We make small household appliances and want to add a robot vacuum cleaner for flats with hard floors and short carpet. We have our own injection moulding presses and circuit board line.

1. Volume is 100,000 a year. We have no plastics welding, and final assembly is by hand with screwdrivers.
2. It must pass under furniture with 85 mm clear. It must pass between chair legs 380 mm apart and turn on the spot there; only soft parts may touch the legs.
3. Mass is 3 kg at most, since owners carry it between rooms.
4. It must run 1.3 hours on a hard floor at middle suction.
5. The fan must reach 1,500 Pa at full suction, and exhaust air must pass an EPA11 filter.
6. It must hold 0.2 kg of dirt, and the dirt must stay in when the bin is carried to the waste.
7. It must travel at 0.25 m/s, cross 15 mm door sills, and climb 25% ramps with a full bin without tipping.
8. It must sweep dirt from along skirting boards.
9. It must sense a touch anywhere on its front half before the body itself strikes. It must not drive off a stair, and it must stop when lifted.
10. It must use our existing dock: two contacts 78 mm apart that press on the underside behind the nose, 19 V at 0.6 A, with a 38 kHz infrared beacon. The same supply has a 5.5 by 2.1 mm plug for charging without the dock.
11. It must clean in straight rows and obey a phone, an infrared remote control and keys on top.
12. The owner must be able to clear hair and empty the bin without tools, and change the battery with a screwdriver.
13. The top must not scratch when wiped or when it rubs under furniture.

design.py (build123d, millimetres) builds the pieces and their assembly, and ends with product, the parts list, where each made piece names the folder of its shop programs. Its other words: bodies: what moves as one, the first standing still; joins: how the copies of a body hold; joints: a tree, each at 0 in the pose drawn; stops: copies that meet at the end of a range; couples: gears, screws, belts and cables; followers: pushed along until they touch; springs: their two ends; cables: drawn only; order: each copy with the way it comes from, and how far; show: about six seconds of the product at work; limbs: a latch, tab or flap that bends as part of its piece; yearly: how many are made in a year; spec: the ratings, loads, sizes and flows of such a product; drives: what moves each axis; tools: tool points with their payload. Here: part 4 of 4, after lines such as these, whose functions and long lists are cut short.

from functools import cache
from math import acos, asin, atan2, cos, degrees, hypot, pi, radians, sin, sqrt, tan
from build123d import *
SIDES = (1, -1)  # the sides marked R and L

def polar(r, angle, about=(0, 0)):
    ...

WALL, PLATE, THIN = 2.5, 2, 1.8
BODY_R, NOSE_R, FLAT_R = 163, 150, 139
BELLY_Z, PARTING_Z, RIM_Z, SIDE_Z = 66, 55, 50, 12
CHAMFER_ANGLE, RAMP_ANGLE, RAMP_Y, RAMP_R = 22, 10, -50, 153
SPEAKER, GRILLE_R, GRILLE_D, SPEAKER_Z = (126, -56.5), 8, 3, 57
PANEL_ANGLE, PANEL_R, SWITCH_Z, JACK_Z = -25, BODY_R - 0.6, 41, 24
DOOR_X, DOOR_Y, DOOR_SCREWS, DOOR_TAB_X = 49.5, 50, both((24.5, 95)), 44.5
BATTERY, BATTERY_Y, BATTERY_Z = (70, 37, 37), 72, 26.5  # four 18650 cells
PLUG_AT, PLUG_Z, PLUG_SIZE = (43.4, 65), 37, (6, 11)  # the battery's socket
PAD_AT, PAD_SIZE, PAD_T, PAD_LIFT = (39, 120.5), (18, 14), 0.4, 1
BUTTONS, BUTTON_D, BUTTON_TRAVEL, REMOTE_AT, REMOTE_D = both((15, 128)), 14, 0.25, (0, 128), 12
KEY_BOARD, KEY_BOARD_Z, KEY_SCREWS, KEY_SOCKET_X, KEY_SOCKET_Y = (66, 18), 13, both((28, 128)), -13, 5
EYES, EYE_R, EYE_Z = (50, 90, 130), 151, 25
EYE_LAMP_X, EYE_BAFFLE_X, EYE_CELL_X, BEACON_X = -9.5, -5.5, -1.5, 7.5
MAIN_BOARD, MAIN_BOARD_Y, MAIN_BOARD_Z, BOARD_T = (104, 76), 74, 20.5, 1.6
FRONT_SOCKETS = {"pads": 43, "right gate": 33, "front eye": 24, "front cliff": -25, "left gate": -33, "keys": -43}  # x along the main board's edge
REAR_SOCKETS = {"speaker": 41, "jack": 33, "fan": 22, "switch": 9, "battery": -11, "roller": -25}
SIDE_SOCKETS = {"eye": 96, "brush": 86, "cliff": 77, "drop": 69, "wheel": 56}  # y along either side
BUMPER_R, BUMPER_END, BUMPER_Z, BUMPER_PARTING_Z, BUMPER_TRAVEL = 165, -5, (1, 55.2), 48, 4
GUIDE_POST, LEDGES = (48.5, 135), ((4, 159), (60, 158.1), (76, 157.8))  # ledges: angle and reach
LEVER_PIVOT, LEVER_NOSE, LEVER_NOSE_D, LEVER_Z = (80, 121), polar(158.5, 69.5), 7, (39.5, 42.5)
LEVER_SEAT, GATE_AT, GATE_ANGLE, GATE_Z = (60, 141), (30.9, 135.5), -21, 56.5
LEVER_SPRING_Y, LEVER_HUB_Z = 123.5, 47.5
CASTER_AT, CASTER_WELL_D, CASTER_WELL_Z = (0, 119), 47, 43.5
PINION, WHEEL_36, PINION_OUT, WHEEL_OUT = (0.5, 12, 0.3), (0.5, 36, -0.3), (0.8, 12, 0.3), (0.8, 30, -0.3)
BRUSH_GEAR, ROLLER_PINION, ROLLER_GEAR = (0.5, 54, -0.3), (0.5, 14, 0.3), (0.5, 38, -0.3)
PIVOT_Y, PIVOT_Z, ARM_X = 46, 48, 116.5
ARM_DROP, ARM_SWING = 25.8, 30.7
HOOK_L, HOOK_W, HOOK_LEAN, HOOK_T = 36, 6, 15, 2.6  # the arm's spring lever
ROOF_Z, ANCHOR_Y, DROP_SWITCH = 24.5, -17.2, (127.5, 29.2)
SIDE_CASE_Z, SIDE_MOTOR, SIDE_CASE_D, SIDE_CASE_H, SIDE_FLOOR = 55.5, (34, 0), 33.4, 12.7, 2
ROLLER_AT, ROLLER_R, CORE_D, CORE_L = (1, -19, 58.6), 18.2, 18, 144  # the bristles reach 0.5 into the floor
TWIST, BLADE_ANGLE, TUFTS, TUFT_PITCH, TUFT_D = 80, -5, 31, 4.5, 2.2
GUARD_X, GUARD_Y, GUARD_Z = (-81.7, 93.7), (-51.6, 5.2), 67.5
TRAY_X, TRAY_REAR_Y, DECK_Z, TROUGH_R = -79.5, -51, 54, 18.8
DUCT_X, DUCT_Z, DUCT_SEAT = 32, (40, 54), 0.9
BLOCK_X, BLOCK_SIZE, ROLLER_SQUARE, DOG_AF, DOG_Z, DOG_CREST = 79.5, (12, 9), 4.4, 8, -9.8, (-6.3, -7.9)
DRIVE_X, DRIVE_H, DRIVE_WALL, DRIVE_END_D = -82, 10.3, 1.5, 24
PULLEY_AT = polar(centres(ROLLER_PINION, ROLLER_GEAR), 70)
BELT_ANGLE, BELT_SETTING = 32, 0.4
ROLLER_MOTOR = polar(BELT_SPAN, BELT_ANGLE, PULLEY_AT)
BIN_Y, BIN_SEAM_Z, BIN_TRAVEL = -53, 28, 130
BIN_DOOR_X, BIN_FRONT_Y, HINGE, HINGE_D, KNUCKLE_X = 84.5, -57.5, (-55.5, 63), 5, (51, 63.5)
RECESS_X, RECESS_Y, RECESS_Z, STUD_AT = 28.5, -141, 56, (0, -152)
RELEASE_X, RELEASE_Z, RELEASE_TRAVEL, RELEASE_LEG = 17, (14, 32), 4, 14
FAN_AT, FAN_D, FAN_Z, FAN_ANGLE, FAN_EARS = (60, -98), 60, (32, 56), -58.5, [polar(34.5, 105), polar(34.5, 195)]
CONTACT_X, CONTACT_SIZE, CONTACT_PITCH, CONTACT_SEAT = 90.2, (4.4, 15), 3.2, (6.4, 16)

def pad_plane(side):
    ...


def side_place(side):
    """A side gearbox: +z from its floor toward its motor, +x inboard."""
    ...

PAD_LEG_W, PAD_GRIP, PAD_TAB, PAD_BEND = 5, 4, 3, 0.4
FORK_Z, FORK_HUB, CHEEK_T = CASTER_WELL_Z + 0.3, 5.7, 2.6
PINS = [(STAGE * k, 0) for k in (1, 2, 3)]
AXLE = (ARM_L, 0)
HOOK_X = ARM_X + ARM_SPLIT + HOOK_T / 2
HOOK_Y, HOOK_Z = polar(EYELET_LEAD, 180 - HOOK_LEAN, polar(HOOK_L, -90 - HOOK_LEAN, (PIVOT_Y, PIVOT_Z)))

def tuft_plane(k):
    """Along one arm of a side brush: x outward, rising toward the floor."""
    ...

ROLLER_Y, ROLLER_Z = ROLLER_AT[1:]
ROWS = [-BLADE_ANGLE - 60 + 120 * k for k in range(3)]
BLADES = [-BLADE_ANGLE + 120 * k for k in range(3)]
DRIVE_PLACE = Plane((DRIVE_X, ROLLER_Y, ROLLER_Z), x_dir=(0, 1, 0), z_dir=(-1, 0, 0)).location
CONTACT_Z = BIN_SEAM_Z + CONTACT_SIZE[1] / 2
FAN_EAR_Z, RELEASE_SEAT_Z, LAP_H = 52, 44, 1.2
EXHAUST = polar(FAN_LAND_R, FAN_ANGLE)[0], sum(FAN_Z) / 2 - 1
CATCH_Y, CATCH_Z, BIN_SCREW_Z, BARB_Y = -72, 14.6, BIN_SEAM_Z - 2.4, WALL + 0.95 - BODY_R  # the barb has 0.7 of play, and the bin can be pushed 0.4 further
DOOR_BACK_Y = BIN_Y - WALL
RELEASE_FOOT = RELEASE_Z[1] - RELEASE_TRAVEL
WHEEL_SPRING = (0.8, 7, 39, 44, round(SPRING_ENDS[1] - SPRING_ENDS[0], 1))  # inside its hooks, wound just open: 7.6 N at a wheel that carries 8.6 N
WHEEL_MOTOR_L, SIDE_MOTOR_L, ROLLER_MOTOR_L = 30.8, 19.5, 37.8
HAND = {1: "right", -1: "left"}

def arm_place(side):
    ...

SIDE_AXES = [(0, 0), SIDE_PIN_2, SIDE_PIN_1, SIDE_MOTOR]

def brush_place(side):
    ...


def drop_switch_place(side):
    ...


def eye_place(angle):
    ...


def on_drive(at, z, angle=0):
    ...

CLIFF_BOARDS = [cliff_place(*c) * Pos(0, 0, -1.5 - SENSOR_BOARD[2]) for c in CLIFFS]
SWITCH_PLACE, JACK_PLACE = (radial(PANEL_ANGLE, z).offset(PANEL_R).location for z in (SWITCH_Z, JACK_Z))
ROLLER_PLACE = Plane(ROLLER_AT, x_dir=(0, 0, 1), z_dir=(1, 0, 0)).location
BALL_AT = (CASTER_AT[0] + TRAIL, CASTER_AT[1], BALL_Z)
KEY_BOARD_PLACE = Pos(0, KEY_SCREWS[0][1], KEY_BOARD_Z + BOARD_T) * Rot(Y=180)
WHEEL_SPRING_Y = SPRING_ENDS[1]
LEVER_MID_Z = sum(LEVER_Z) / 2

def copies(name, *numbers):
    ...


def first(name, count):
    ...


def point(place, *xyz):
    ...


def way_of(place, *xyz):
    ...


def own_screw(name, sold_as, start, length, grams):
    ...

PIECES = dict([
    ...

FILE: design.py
    *[own_screw(f"{n} screw", "countersunk thread-forming screw 2.2 x 8", 1.2, 8, 0.22) for n in ("Cover", "Door", "Strip", "Guard", "Drive lid")],
    own_screw("Drive screw", "countersunk thread-forming screw 2.2 x 18", 1.2, 18, 0.5),
    own_screw("Guide screw", "washer-head thread-forming screw 2.2 x 6.5, head 10", 0, 6.5, 0.7),
    own_screw("Post screw", "washer-head thread-forming screw 2.2 x 6.5", 0, 6.5, 0.5),
])

UP, DOWN = [0, 0, 1], [0, 0, -1]  # toward the underside, and toward the lid

bodies, joins, joints, stops, couples, followers, springs, drives, steps = {"chassis": []}, [], [], [], [], [], [], [], {}


def hinge(name, on, members, at, axis, **more):
    bodies[name] = members
    joints.append({"name": name, "type": "hinge", "on": on, "moves": name, "at": list(at), "axis": list(axis), **more})


def slide(name, on, members, at, axis, travel, **more):
    bodies[name] = members
    joints.append({"name": name, "type": "slide", "on": on, "moves": name, "at": list(at), "axis": list(axis), "range": travel, **more})


def geared(follows, drive, follower, driver, teeth_follower, teeth_driver):
    couples.append({"follows": follows, "drive": drive, "ratio": -teeth_driver[1] / teeth_follower[1], "between": [follower, driver]})


def join(kind, base, *others):
    joins.extend([other, base, kind] for other in others)


def put(names, way=None, travel=30, **more):
    return {"put": [names] if isinstance(names, str) else names, **({"from": list(way), "travel": travel} if way else {}), **more}


for n, side in enumerate(SIDES, 1):
    hand, Hand, out, back = HAND[side], HAND[side].title(), [side, 0, 0], [-side, 0, 0]
    base, lid, housing, lever = (f"{Hand} {piece}-1" for piece in ("arm base", "arm lid", "wheel housing", "bumper lever"))
    one = lambda name: f"{name}-{n}"
    some = lambda name, count, after=0: copies(name, *range(after + count * (n - 1) + 1, after + count * n + 1))

    # suspension arm and its gears
    arm, wheel = f"{hand} suspension", f"{hand} wheel"
    pins, bushes, clusters = some("Arm gear pin", 3), some("Axle bush", 2), some("Cluster gear", 2)
    hinge(arm, "chassis", [base, lid, one("Wheel motor"), *pins, *bushes, *some("Arm screw", 3), *some("Motor screw", 2)], point(arm_place(side), 0, 0, 0), [1, 0, 0], range=[0, ARM_SWING])
    stops += [{"joint": arm, "at": end, "between": [lid, housing]} for end in (0, ARM_SWING)]
    hinge(wheel, arm, [one(p) for p in ("Axle", "Axle clip", "Axle gear", "Wheel hub", "Tyre")], point(arm_place(side), *AXLE, 0), [1, 0, 0])
    chain = [(wheel, one("Axle gear"), None, WHEEL_OUT), (f"{hand} gear 3", one("Last cluster gear"), PINION_OUT, WHEEL_36), (f"{hand} gear 2", clusters[1], PINION, WHEEL_36),
             (f"{hand} gear 1", clusters[0], PINION, WHEEL_36), (f"{hand} wheel rotor", one("Pinion"), PINION, None)]
    for slow, fast, at in zip(chain, chain[1:], [*PINS[::-1], (0, 0)]):
        hinge(fast[0], arm, [fast[1]], point(arm_place(side), *at, 0), [1, 0, 0])
        geared(fast[0], slow[0], fast[1], slow[1], fast[2], slow[3])
    bodies[f"{hand} wheel rotor"].append(one("Wheel motor shaft"))
    drives.append({"joint": wheel, "by": [one("Wheel motor"), one("Wheel motor shaft")], "rated": 0.16, "peak": 0.35, "speed": 445, "brake": False})
    join("press", base, *pins, *bushes)  # pins and bushes also lie captive between shoulders, gears and hub
    join("press", lid, *pins)
    join("press", one("Axle"), one("Axle gear"))  # a hexagon carries the torque, and the lid keeps the gear on
    join("overmould", one("Axle"), one("Wheel hub"))
    join("overmould", one("Wheel hub"), one("Tyre"))
    join("press", one("Wheel motor shaft"), one("Pinion"))
    springs.append({"copy": one("Wheel spring"), "from": ["chassis", [side * HOOK_X, WHEEL_SPRING_Y - WHEEL_SPRING[4], HOOK_Z]], "to": [arm, [side * HOOK_X, WHEEL_SPRING_Y, HOOK_Z]]})
    slide(f"{hand} drop switch", "chassis", [one("Drop switch plunger")], point(drop_switch_place(side), 3, 4, 0), [0, 1, 0], [0, 1.2])
    followers.append({"joint": f"{hand} drop switch", "between": [one("Drop switch plunger"), lid], "toward": 1})
    steps[f"{hand} housing"] = [put(housing), put([one("Drop switch"), one("Drop switch plunger")], DOWN)]
    steps[arm] = [put(base), put(bushes[0], back), put([bushes[1], *pins], out), put([one("Wheel motor"), one("Wheel motor shaft")], back), put(some("Motor screw", 2), out), put(one("Pinion"), out),
                  put(clusters[0], out), put(clusters[1], out), put(one("Last cluster gear"), out), put(f"@{wheel}", back, 40), put(one("Axle clip"), way_of(arm_place(side), 1, 0, 0), 20),
                  put(one("Axle gear"), out), put(lid, out), put(some("Arm screw", 3), out)]
    steps[wheel] = [put(one("Axle")), put(one("Wheel hub"), back), put(one("Tyre"), out, 20)]  # hub and tyre come moulded on the axle

    # side brush and its gears
    brush, case, case_lid = f"{hand} side brush", one("Side gear case"), one("Side gear lid")
    pins, clusters, tufts, pinion_copy = some("Gear pin", 3), some("Cluster gear", 2, 4), some("Side brush bristles", 3), f"Pinion-{n + 2}"
    hinge(brush, "chassis", [one("Brush gear"), one("Side brush hub"), *tufts], point(side_place(side), 0, 0, 0), UP, after={arm: ARM_SWING})
    chain = [(brush, one("Brush gear"), None, BRUSH_GEAR), (f"{hand} brush gear 2", clusters[1], PINION, WHEEL_36), (f"{hand} brush gear 1", clusters[0], PINION, WHEEL_36), (f"{hand} brush rotor", pinion_copy, PINION, None)]
    for slow, fast, at in zip(chain, chain[1:], SIDE_AXES[1:]):
        hinge(fast[0], "chassis", [fast[1]], point(side_place(side), *at, 0), UP)
        geared(fast[0], slow[0], fast[1], slow[1], fast[2], slow[3])
    bodies[f"{hand} brush rotor"].append(one("Side motor shaft"))
    drives.append({"joint": brush, "by": [one("Side motor"), one("Side motor shaft")], "rated": 0.035, "peak": 0.15, "speed": 900})
    join("press", case, *pins[1:], one("Brush bush"))
    join("press", case_lid, *pins)
    join("press", one("Side motor shaft"), pinion_copy)
    join("snap", one("Brush gear"), one("Side brush hub"))
    join("overmould", one("Side brush hub"), *tufts)
    steps[f"{hand} gearbox lid"] = [put(case_lid), put(pins[0], UP), put([one("Side motor"), one("Side motor shaft")], DOWN), put(some("Motor screw", 2, 4), UP), put(pinion_copy, UP)]
    steps[f"{hand} gearbox"] = [put(case), put([*pins[1:], one("Brush bush")], DOWN), put(one("Brush gear"), DOWN), put(clusters[1], DOWN), put(clusters[0], DOWN)]
    steps[brush] = [put(one("Side brush hub")), *[put(t, way_of(brush_place(side) * tuft_plane(k).location, 1, 0, 0), 15) for k, t in enumerate(tufts)]]  # the bristles come moulded into the hub

    # bumper lever and button
    hinge(f"{hand} bumper lever", "chassis", [lever], [side * LEVER_PIVOT[0], LEVER_PIVOT[1], LEVER_MID_Z], [0, 0, side], range=[0, 9])
    followers.append({"joint": f"{hand} bumper lever", "between": [lever, "Bumper-1"], "toward": -1})
    springs.append({"copy": one("Lever spring"), "from": ["chassis", [side * LEVER_SEAT[0], LEVER_SPRING_Y, LEVER_MID_Z]], "to": [f"{hand} bumper lever", [side * LEVER_SEAT[0], LEVER_SEAT[1], LEVER_MID_Z]]})
    slide(f"{hand} button", "chassis", [one("Button"), one("Key plunger")], [*BUTTONS[n - 1], 3], UP, [0, BUTTON_TRAVEL], holds_by=[one("Key plunger"), one("Key switch")])
    join("glue", "Chassis-1", one("Bumper gate"))
    join("stake", "Chassis-1", one("Charging pad"))
    join("solder", "Button board-1", one("Key switch"))

ROLLER = ["Roller core-1", "Drive plug-1", "Idler plug-1", "Roller pin-1", *first("Roller blade", 3), *first("Roller bristles", 3)]
hinge("roller", "chassis", [*ROLLER, "Roller gear-1", "Drive dog-1", "Drive bearing inner ring-1"], ROLLER_AT, [1, 0, 0])
hinge("roller pulley", "chassis", ["Cluster pulley-1"], point(DRIVE_PLACE, *PULLEY_AT, 0), [1, 0, 0])
hinge("roller rotor", "chassis", ["Motor pulley-1", "Roller motor shaft-1"], point(DRIVE_PLACE, *ROLLER_MOTOR, 0), [1, 0, 0])
geared("roller pulley", "roller", "Cluster pulley-1", "Roller gear-1", ROLLER_PINION, ROLLER_GEAR)
couples.append({"follows": "roller rotor", "drive": "roller pulley", "between": ["Motor pulley-1", "Cluster pulley-1"], "belt": "Belt-1"})
drives.append({"joint": "roller", "by": ["Roller motor-1", "Roller motor shaft-1"], "rated": 0.045, "peak": 0.2, "speed": 7200})
hinge("caster swivel", "chassis", ["Caster fork-1", "Caster stem-1", "Stem ring-1"], [*CASTER_AT, FORK_Z], UP)
hinge("caster roller", "caster swivel", [*first("Caster roller half", 2), "Caster axle-1"], BALL_AT, [0, 1, 0])
slide("bumper", "chassis", ["Bumper-1", "Bumper window-1", "Bumper strip-1", *first("Strip screw", 8)], [0, GUIDE_POST[1], BUMPER_PARTING_Z - 1], [0, -1, 0], [0, BUMPER_TRAVEL])  # struck off centre, it also swings about the far post
stops += [{"joint": "bumper", "at": end, "between": ["Bumper-1", "Chassis-1"]} for end in (0, BUMPER_TRAVEL)]
slide("bin", "chassis", ["Bin tub-1", "Bin cover-1", "Pre-filter-1", "Filter-1", "Filter seal-1", "Filter lid-1", "Lid seal-1", "Blower-1", "Fan pad-1", "Fan seal-1", "Mop stud-1", "Release spring-1", "Fan connector pads-1", *first("Bin screw", 6), *first("Fan screw", 2)],
      [0, -75, BIN_SEAM_Z], [0, -1, 0], [0, BIN_TRAVEL], comes_out=True, after={"bin release": RELEASE_TRAVEL}, holds_by=["Release button-1", "Top shell-1"])
slide("bin release", "bin", ["Release button-1"], [*STUD_AT, RELEASE_FOOT], UP, [0, RELEASE_TRAVEL])
springs.append({"copy": "Release spring-1", "from": ["bin release", [*STUD_AT, RELEASE_FOOT]], "to": ["bin", [*STUD_AT, RELEASE_SEAT_Z]]})
hinge("bin door", "bin", ["Bin door-1", "Door seal-1", "Inlet flap-1"], [0, *HINGE], [1, 0, 0], range=[0, 188],
      after={"bin release": RELEASE_TRAVEL, "bin": BIN_TRAVEL, "door latch": 6}, holds_by=["Bin door-1", "Bin cover-1"])
hinge("fan", "bin", ["Impeller-1"], [*FAN_AT, FAN_Z[1]], UP)
drives.append({"joint": "fan", "by": ["Blower-1", "Impeller-1"], "rated": 0.005, "peak": 0.008, "speed": 114000})

join("glue", "Chassis-1", *first("Cliff sensor housing", 3))
joins += [[f"Infrared sensor board-{k}", f"Cliff sensor housing-{k}", "glue"] for k in (1, 2, 3)]
joins += [[f"Cliff sensor window-{k}", f"Cliff sensor housing-{(k + 1) // 2}", "glue"] for k in range(1, 7)]
join("glue", "Top shell-1", *first("Obstacle board", 3))
join("glue", "Trim tape-1", "Top shell-1", "Trim plate-1")
join("glue", "Chassis-1", "Speaker-1")
join("snap", "Chassis-1", "Power switch-1", "Battery socket-1")
join("press", "Battery socket-1", "Battery plug-1")
join("glue", "Bumper-1", "Bumper window-1")
join("press", "Caster fork-1", "Caster stem-1")
join("snap", "Stem ring-1", "Caster stem-1", "Chassis-1")
join("snap", "Caster fork-1", "Caster axle-1")
join("press", "Caster axle-1", *first("Caster roller half", 2))
join("press", "Drive case-1", "Gear pin-7", "Drive bearing outer ring-1")
join("press", "Drive lid-1", "Gear pin-7")
join("press", "Roller gear-1", "Drive bearing inner ring-1", "Drive dog-1")
join("press", "Roller motor shaft-1", "Motor pulley-1")
join("press", "Roller core-1", "Drive plug-1", "Idler plug-1", *first("Roller bristles", 3))  # each tuft is driven into its hole with a wire staple
join("overmould", "Roller core-1", *first("Roller blade", 3))
join("press", "Idler plug-1", "Roller pin-1")
join("press", "Bearing block-1", "Roller bush-1")
join("snap", "Roller tray-1", "Roller guard-1")
join("glue", "Roller tray-1", "Duct seal-1")
join("press", "Roller tray-1", "Fan connector pins-1")
join("press", "Bin tub-1", "Mop stud-1")
join("snap", "Bin tub-1", "Bin door-1")
join("glue", "Filter-1", "Filter seal-1")
join("glue", "Filter lid-1", "Lid seal-1")
join("press", "Bin cover-1", "Filter seal-1", "Lid seal-1")
join("glue", "Blower-1", "Fan pad-1", "Fan seal-1")
join("glue", "Bin door-1", "Door seal-1", "Inlet flap-1")

LEFT, RIGHT, FRONT, REAR = [-1, 0, 0], [1, 0, 0], [0, 1, 0], [0, -1, 0]
outward = lambda angle: [*polar(1, angle), 0]
across = lambda angle: way_of(ROLLER_PLACE, *polar(1, angle + TWIST / 2), 0)
steps["caster"] = [put("Caster fork-1"), put("Caster stem-1", UP), put("Stem ring-1", DOWN), put("@caster roller", UP)]
steps["caster roller"] = [put("Caster roller half-1"), put("Caster roller half-2", FRONT), put("Caster axle-1", FRONT)]
steps["roller unit"] = [
    put("Drive case-1"), put(["Drive bearing outer ring-1", "Drive bearing inner ring-1"], RIGHT), put(["Roller motor-1", "Roller motor shaft-1"], RIGHT), put([*first("Roller motor screw", 2), "Gear pin-7"], LEFT),
    put("Roller gear-1", LEFT), put("Drive dog-1", RIGHT), put(["Cluster pulley-1", "Motor pulley-1"], LEFT), put("Belt-1", LEFT), put("Drive lid-1", LEFT), put("Drive lid screw-1", LEFT),
    put("Roller tray-1", RIGHT, 60), put(first("Drive screw", 2), LEFT), put(["Duct seal-1", "Fan connector pins-1"], REAR)]
steps["roller"] = [
    put("Roller core-1"), *[put(f"Roller bristles-{k}", across(a)) for k, a in enumerate(ROWS, 1)], *[put(f"Roller blade-{k}", across(a)) for k, a in enumerate(BLADES, 1)],
    put("Drive plug-1", LEFT), put("Idler plug-1", RIGHT), put("@roller pin", RIGHT), put("Bearing block-1", RIGHT)]  # the blades come moulded on the core
steps["roller pin"] = [put("Roller pin-1"), put("Roller bush-1", LEFT)]
steps["guard"] = [put("Roller guard-1"), put("Scraper-1", DOWN), put("Scraper clamp-1", DOWN), put(first("Guard screw", 4), UP)]
steps["bumper"] = [put("Bumper-1"), put("Bumper window-1", FRONT)]
steps["lid"] = [put("Top shell-1"), put("Trim tape-1", DOWN), put("Trim plate-1", DOWN), put([*first("Button", 2), *first("Obstacle board", 3)], UP), put("@keys", UP), put(copies("Board screw", 5, 6), UP)]
steps["keys"] = [put("Button board-1"), put(["Key switch-1", "Key plunger-1"], DOWN), put(["Key switch-2", "Key plunger-2"], DOWN)]
steps["blower"] = [put(["Blower-1", "Impeller-1"]), put("Fan pad-1", UP), put("Fan seal-1", outward(FAN_ANGLE))]
steps["filter"] = [put("Filter-1"), put("Filter seal-1", UP)]
steps["filter lid"] = [put("Filter lid-1"), put("Lid seal-1", UP)]
steps["bin door"] = [put("Bin door-1"), put(["Door seal-1", "Inlet flap-1"], REAR)]
steps["bin"] = [
    put("Bin tub-1"), put("Mop stud-1", UP), put("@blower", DOWN, 50), put([*first("Fan screw", 2), "Fan connector pads-1", "Release spring-1"], DOWN, 50), put("Release button-1", DOWN),
    put("Bin cover-1", DOWN), put(first("Bin screw", 6), DOWN), put("Pre-filter-1", DOWN), put("@filter", DOWN), put("@filter lid", DOWN), put("@bin door", path=[[0, 0, -1.7], [0, 0.6, -2.5], [0, 30, 0]])]


def group(name, *inner):
    return {"group": name, "steps": [group(n) for n in inner] + steps[name]}


order = [put("Chassis-1"), put(first("Charging pad", 2), [0, sin(radians(RAMP_ANGLE)), cos(radians(RAMP_ANGLE))]),
         put([*first("Cliff sensor housing", 3), *first("Bumper gate", 2), "Speaker-1"], DOWN, 60), put(first("Cliff sensor window", 6), DOWN, 60), put(first("Infrared sensor board", 3), DOWN, 60),
         put("Battery socket-1", UP, 45), put("Power switch-1", outward(PANEL_ANGLE)), put("Charging jack-1", outward(PANEL_ANGLE)), put("Jack nut-1", path=[[-12 * v for v in outward(PANEL_ANGLE)], [0, 0, -40]]),
         group("caster", "caster roller"), put("@caster", UP, 45),
         put(["Right wheel cover-1", "Left wheel cover-1"], UP), put(first("Cover screw", 6), UP)]
for n, side in enumerate(SIDES, 1):
    hand = HAND[side]
    order += [group(f"{hand} suspension", f"{hand} wheel"), put(f"@{hand} suspension", DOWN, 110), group(f"{hand} housing"), put(f"@{hand} housing", path=[[0, *polar(17.2, -90 - HOOK_LEAN)], [0, 0, -35]]),
              put(copies("Housing screw", n, n + 2, n + 4), DOWN, 50), put(f"Wheel spring-{n}", DOWN),
              group(f"{hand} gearbox"), put(f"@{hand} gearbox", DOWN, 60), group(f"{hand} gearbox lid"), put(f"@{hand} gearbox lid", DOWN, 50), put(copies("Gearbox screw", 2 * n - 1, 2 * n), DOWN, 50)]
order += [
    group("roller unit"), put("@roller unit", DOWN, 70), put(first("Tray screw", 3), DOWN, 60),
    group("bumper"), put("@bumper", DOWN, 60), put(first("Guide screw", 2), DOWN, 50), put("Bumper strip-1", UP), put(first("Strip screw", 8), UP),
    put(["Right bumper lever-1", "Left bumper lever-1"], DOWN, 50), put(first("Lever spring", 2), DOWN, 40),
    put(first("Post screw", 2), DOWN, 40), put("Main board-1", DOWN), put(first("Board screw", 4), DOWN),
    group("bin", "blower", "filter", "filter lid", "bin door"), put("@bin", REAR, BIN_TRAVEL),
    group("lid", "keys"), put("@lid", DOWN, 40), put(first("Shell screw", 8), UP, 50),
    put(["Battery-1", "Battery plug-1"], UP, 45), put("Battery door-1", [0, 0.8, 0.6], turn={"at": [0, DOOR_Y, BELLY_Z - PLATE], "axis": [1, 0, 0], "angle": 25}), put(first("Door screw", 2), UP),
    group("roller", "roller pin"), put("@roller", path=[[8, 0, 1], [0, 0, 40]], turn={"at": [DRIVE_X - sum(DOG_CREST) / 2, ROLLER_Y, ROLLER_Z], "axis": [0, -1, 0], "angle": 7.3}),
    group("guard"), put("@guard", [0, -0.8, 0.6], turn={"at": [0, GUARD_Y[1], BELLY_Z], "axis": [-1, 0, 0], "angle": 20}),
    put(first("Felt washer", 2), UP), group("right side brush"), put("@right side brush", UP), group("left side brush"), put("@left side brush", UP)]

# Rails
#   DOCK   19 V, 0.6 A    from the charging pads or the jack to the MAX1873 charger, which gives the pack 0.5 A up to 16.8 V by itself,
#                         also when the pack is flat or the power switch is off; the processor can only stop it
#   VBAT   14.4 V, 6.3 A  from the battery, through its plug, the fuse and the power switch, which stops every drive
#   +5V    2 A            step-down converter from VBAT: voice amplifier and the 3.3 V regulator
#   +3V3   0.8 A          processor, radio, gyroscope with tilt sensor, encoders, sensors, keys
# Load or input             on the main board                              cable
#   wheel motors, encoders  two DRV8870 bridges (0.5 A limit), TIM3, TIM8  "wheel": 6 cores, PH plug, 2 A
#   roller motor            DRV8870 bridge (2.75 A limit), 1.5 A PTC fuse  "roller": 2 cores, XH plug, 3 A
#   side brush motors       two AO3400A switches, shunt, flyback diodes    "brush": 2 cores, 3-pole PH plug, 2 A
#   blower                  high-side switch, 1.5 A PTC fuse, PWM, tacho   "fan": 4 cores, PH plug, over the bin's spring pins, which are dead without the bin
#   cliff sensors           pulsed emitter return, three analogue inputs   "cliff": 3 cores, PicoBlade plugs
#   obstacle sensors        the same, and three dock beacon inputs         "eye": 5 cores, PicoBlade plugs
#   bumper gates            lamp resistors, two inputs                     "gate": 4 cores, PicoBlade plugs
#   wheel-drop switches     two inputs that halt the drives                "drop": 2 cores, PicoBlade plugs
#   keys, lamps, remote     five pins                                      "keys": 7 cores, PicoBlade plug
#   speaker                 PAM8302A amplifier                             "speaker": 2 cores, PicoBlade plug
# The four leads to the top shell lie in loops, which let it rise 100 while they are plugged in.
# There are no brakes: the bridges short the wheel motors.
cables = []
SMALL_Z, MEDIUM_Z, LARGE_Z = (MAIN_BOARD_Z - BOARD_T - h for h in (1.8, 2.4, 4.4))  # the middles of the three heights of socket
SIGNAL_D, MOTOR_D, PACK_D, POWER_D = 0.8, 1.1, 1.35, 1.6  # over the insulation of AWG 28, 24, 22 and 20
COLOURS = ["red", "black", "yellow", "blue", "green", "white", "orange"]


def lead(d, cores, start, *rest, on="chassis", to="chassis"):
    """Wires side by side. start and the last of rest: a place and the way they run there."""
    *middle, end = rest
    places = [Vector(*p) for p in (start[0], *middle, end[0])]
    ways = [w.normalized() for w in (Vector(*start[1]), *[(b - a).normalized() + (c - b).normalized() for a, b, c in zip(places, places[1:], places[2:])], Vector(*end[1]))]
    rows = [ways[0].cross(Vector(*UP)).normalized()]
    for way in ways[1:]:
        rows.append((rows[-1] - way * rows[-1].dot(way)).normalized())
    for k, colour in enumerate(cores):
        aside = (k - (len(cores) - 1) / 2) * (d + 0.05)
        through = [[on, [round(v, 2) for v in p + row * aside], [round(v, 3) for v in way]] for p, way, row in zip(places, ways, rows)]
        through[-1][0] = to
        cables.append({"d": d, "finish": f"{colour} plastic", "through": through})


def front_socket(name, z=SMALL_Z, dx=0):
    return (FRONT_SOCKETS[name] + dx, MAIN_BOARD_Y + MAIN_BOARD[1] / 2, z), FRONT


PLUG_INSET = {"battery": 7, "switch": 7, "roller": 3}  # how far the leads reach into the deep sockets


def rear_socket(name, z, dx=0):
    return (REAR_SOCKETS[name] + dx, MAIN_BOARD_Y - MAIN_BOARD[1] / 2 + PLUG_INSET.get(name, 0), z), REAR


def side_socket(name, side, z=SMALL_Z, dy=0):
    return (side * MAIN_BOARD[0] / 2, SIDE_SOCKETS[name] + dy, z), (side, 0, 0)


def terminal(place, *xyz, way=(0, 0, 1)):
    return point(place, *xyz), way_of(place, *way)


def sensor_plug(place, x=0):
    return terminal(place, x, 0, -2.9)


def eye_end(angle):
    return point(eye_place(angle), BEACON_X, 0, -13), sensor_plug(eye_place(angle), BEACON_X)


for s, cliff, eye in zip(SIDES, CLIFF_BOARDS[1:], EYES[::2]):
    via = lambda *places: [(s * x, y, z) for x, y, z in places]
    hall = (s * (ARM_X - WHEEL_MOTOR_L - 2.1), PIVOT_Y, PIVOT_Z - 10.8), UP
    lead(MOTOR_D, COLOURS[:6], side_socket("wheel", s, MEDIUM_Z), *via((70, 52, 15), (82.5, 46.5, 25)), hall, to=f"{HAND[s]} suspension")
    for way, colour in zip(SIDES, COLOURS):
        pin = (s * (DROP_SWITCH[0] + way * 5.08), DROP_SWITCH[1] - 5, ROOF_Z - 2.9), FRONT
        loop = ((142.5, 23, 20), (137.8, 18.2, 21)) if way > 0 else ((144.5, 21, 20.5), (135, 13, 21), (124.5, 17, 21.6))
        lead(SIGNAL_D, [colour], side_socket("drop", s, dy=-0.6 * way), *via((100, 68.5 - way, 16), (131, 62 - way, 18), (141 - way, 42, 19.5), *loop), pin)
        x, y, z = point(side_place(s), *SIDE_MOTOR, SIDE_CASE_H + PLATE + SIDE_MOTOR_L + 2.5)
        lead(MOTOR_D, [colour], side_socket("brush", s, MEDIUM_Z, 2 * way), (s * 61, y + way * 4, 15.5), ((x, y + way * 12.5, z), (0, way, 0.8)))
    lead(SIGNAL_D, COLOURS[:3], side_socket("cliff", s), *via((66, 76.5, 12.5), (100, 75, 15), (136, 65, 21), (146.5, 43, 29)), sensor_plug(cliff))
    lead(SIGNAL_D, COLOURS[:5], side_socket("eye", s), *via((66, 96, 13), (88, 94, 12), (108, 93, 13), (121, 86, 19), (118, 80, 28), (104, 82, 33), (91, 89, 31)), *eye_end(eye))
    gate = Pos(s * GATE_AT[0], GATE_AT[1], GATE_Z) * Rot(Z=s * GATE_ANGLE)
    lead(SIGNAL_D, COLOURS[:4], front_socket(f"{HAND[s]} gate"), *via((33, 119, 21), (35, 122, 32), (38.5, 125.5, 42), (39, 130, 50)), terminal(gate, s * 6, 0, -5, way=(-s, 0, 0)))
    tab = terminal(pad_plane(s).location, -s * (PAD_SIZE[0] / 2 - PAD_TAB / 2), 0, -PAD_GRIP - PAD_T)
    run = ((44, 119, 21), (40, 116, 37)) if s > 0 else ((41, 119, 21), (28, 116, 30), (8, 113, 29), (-14, 113, 30), (-31, 116, 39))
    lead(MOTOR_D, [COLOURS[s > 0]], front_socket("pads", MEDIUM_Z, s), *run, tab)
lead(SIGNAL_D, COLOURS[:3], front_socket("front cliff"), (-25, 119, 21), (-24, 123, 33), (-16, 138, 34), (-3, 148, 35), sensor_plug(CLIFF_BOARDS[0]))
lead(SIGNAL_D, COLOURS[:5], front_socket("front eye"), (24, 122, 20.5), (33, 132, 22), (48, 132, 21), (61, 130, 25), (57, 136, 33), (42, 141, 32), (24, 138, 30), (3, 131, 27), *eye_end(EYES[1]))
lead(SIGNAL_D, COLOURS, front_socket("keys"), (-44, 121, 17), (-53, 130, 15), (-68, 128, 15), (-74, 125, 23), (-64, 130, 29), (-48, 133, 28), (-30, 131, 27), (-17, 125, 27), terminal(KEY_BOARD_PLACE, -KEY_SOCKET_X, -KEY_SOCKET_Y, -2.9))
lead(POWER_D, ["red", "yellow", "black"], rear_socket("battery", LARGE_Z), (-10, 24, 13.5), (1.5, 14, 20), (9, 13.5, 24), (40.5, 43, 28.5), (PLUG_AT[0], 59, 24.5), ((*PLUG_AT, PLUG_Z - 6), (0, 0.25, 1)))
lead(PACK_D, ["red", "yellow", "black"], ((BATTERY[0] / 2, 74, 41), (1, 0.8, 0.6)), (39, 79.5, 47), (41.5, 77.5, 58), (43, 69, 58.5), ((*PLUG_AT, PLUG_Z + 15), (0, -0.25, -1)))
for way, colour in zip(SIDES, COLOURS):
    tag = terminal(on_drive(ROLLER_MOTOR, 0, BELT_ANGLE + 90), 0, way * 10.35, -ROLLER_MOTOR_L - 2.5)
    lead(PACK_D, [colour], rear_socket("roller", MEDIUM_Z, -1.25 * way), (REAR_SOCKETS["roller"] - 1.25 * way, 31, 17), (-27 - 3 * way, tag[0][1] + 6, tag[0][2] - 5), tag)
    pin = terminal(SWITCH_PLACE, 2.5 * way, 0, -13)
    lead(POWER_D, ["red"], rear_socket("switch", LARGE_Z, 2 * way), (REAR_SOCKETS["switch"] + 2 * way + 1, 32, 13), (22 + way, 16 + way, 16), (86, -30 + way, 17), (106, -43 + way, 22), (120, -54 + 2 * way, 36), pin)
lead(MOTOR_D, COLOURS[:2], rear_socket("jack", MEDIUM_Z), (40, 20, 13), (88, -29, 13), (108, -42, 15), (121, -55, 22), terminal(JACK_PLACE, 0, 0, -13))
lead(SIGNAL_D, COLOURS[:2], rear_socket("speaker", SMALL_Z), (48, 20, 18), (88, -25.5, 14.5), (111, -39.5, 16), (124, -47, 36), ((*SPEAKER, SPEAKER_Z - 5), UP))
lead(MOTOR_D, COLOURS[:4], rear_socket("fan", MEDIUM_Z), (30, 18, 19), (74, -18, 25), (87.5, -34, 33), ((CONTACT_X, TRAY_REAR_Y + 4, CONTACT_Z), REAR))
for k, colour in enumerate(COLOURS[:4]):
    z = CONTACT_Z + CONTACT_PITCH * (k - 1.5)
    lead(MOTOR_D, [colour], ((CONTACT_X - 1, BIN_Y - 4, z), REAR), (86, -64.5, z + 1), ((*polar(FAN_D / 2, 54, FAN_AT), z + 3), outward(234)), on="bin", to="bin")

product = {
    "name": "Robot vacuum cleaner, 330 x 76",
    "yearly": 100000,
    "pieces": PIECES,
    "bodies": bodies,
    "joins": joins,
    "joints": joints,
    "stops": stops,
    "couples": couples,
    "followers": followers,
    "springs": springs,
    "limbs": [{"name": "door latch", "of": "Bin door-1", "box": [[-7, CATCH_Y - 7, SIDE_Z - 1], [7, DOOR_BACK_Y - 0.5, CATCH_Z + 2]], "at": [0, DOOR_BACK_Y - 0.5, SIDE_Z + 0.9], "axis": [1, 0, 0], "range": [0, 6]}],
    "drives": drives,
    "tools": [{"on": "Bin tub-1", "at": [-40, -100, 45], "payload_kg": 0.2}],
    "cables": cables,
    "order": order,
    "show": [
        {"move": {"right suspension": ARM_SWING, "left suspension": ARM_SWING, "caster swivel": -90}, "seconds": 1},
        {"move": {"right wheel": 540, "left wheel": 540, "caster roller": 1080, "right side brush": 720, "left side brush": -720, "roller": 1800, "fan": 3600}, "seconds": 2.5, "steady": True},
        {"move": {"bumper": BUMPER_TRAVEL}, "seconds": 0.3},
        {"move": {"bumper": 0, "right wheel": 360, "left wheel": 720, "caster swivel": 0, "right side brush": 1080, "left side brush": -1080, "roller": 2520}, "seconds": 1},
        {"move": {"bin release": RELEASE_TRAVEL}, "seconds": 0.3},
        {"move": {"bin": 70}, "seconds": 0.9},
    ],
    # On a hard floor at the middle suction level it draws 18 W: blower 9, roller 3.6, wheels 2 x 0.9, side brushes 2 x 0.6, logic 1.5, converters 0.9.
    # With every motor at its rated load, as on deep carpet at full suction, it draws 42 W and runs 0.6 h.
    "spec": {"grams": 2600, "volts": 14.4, "watts": 20, "run_hours": 1.3,
             "flows": [{"of": "air", "bar": 0.015, "in": [0, -42, sum(DUCT_Z) / 2], "out": [*polar(BODY_R - 1, FAN_ANGLE), EXHAUST[1]], "bore": 3}]},
}
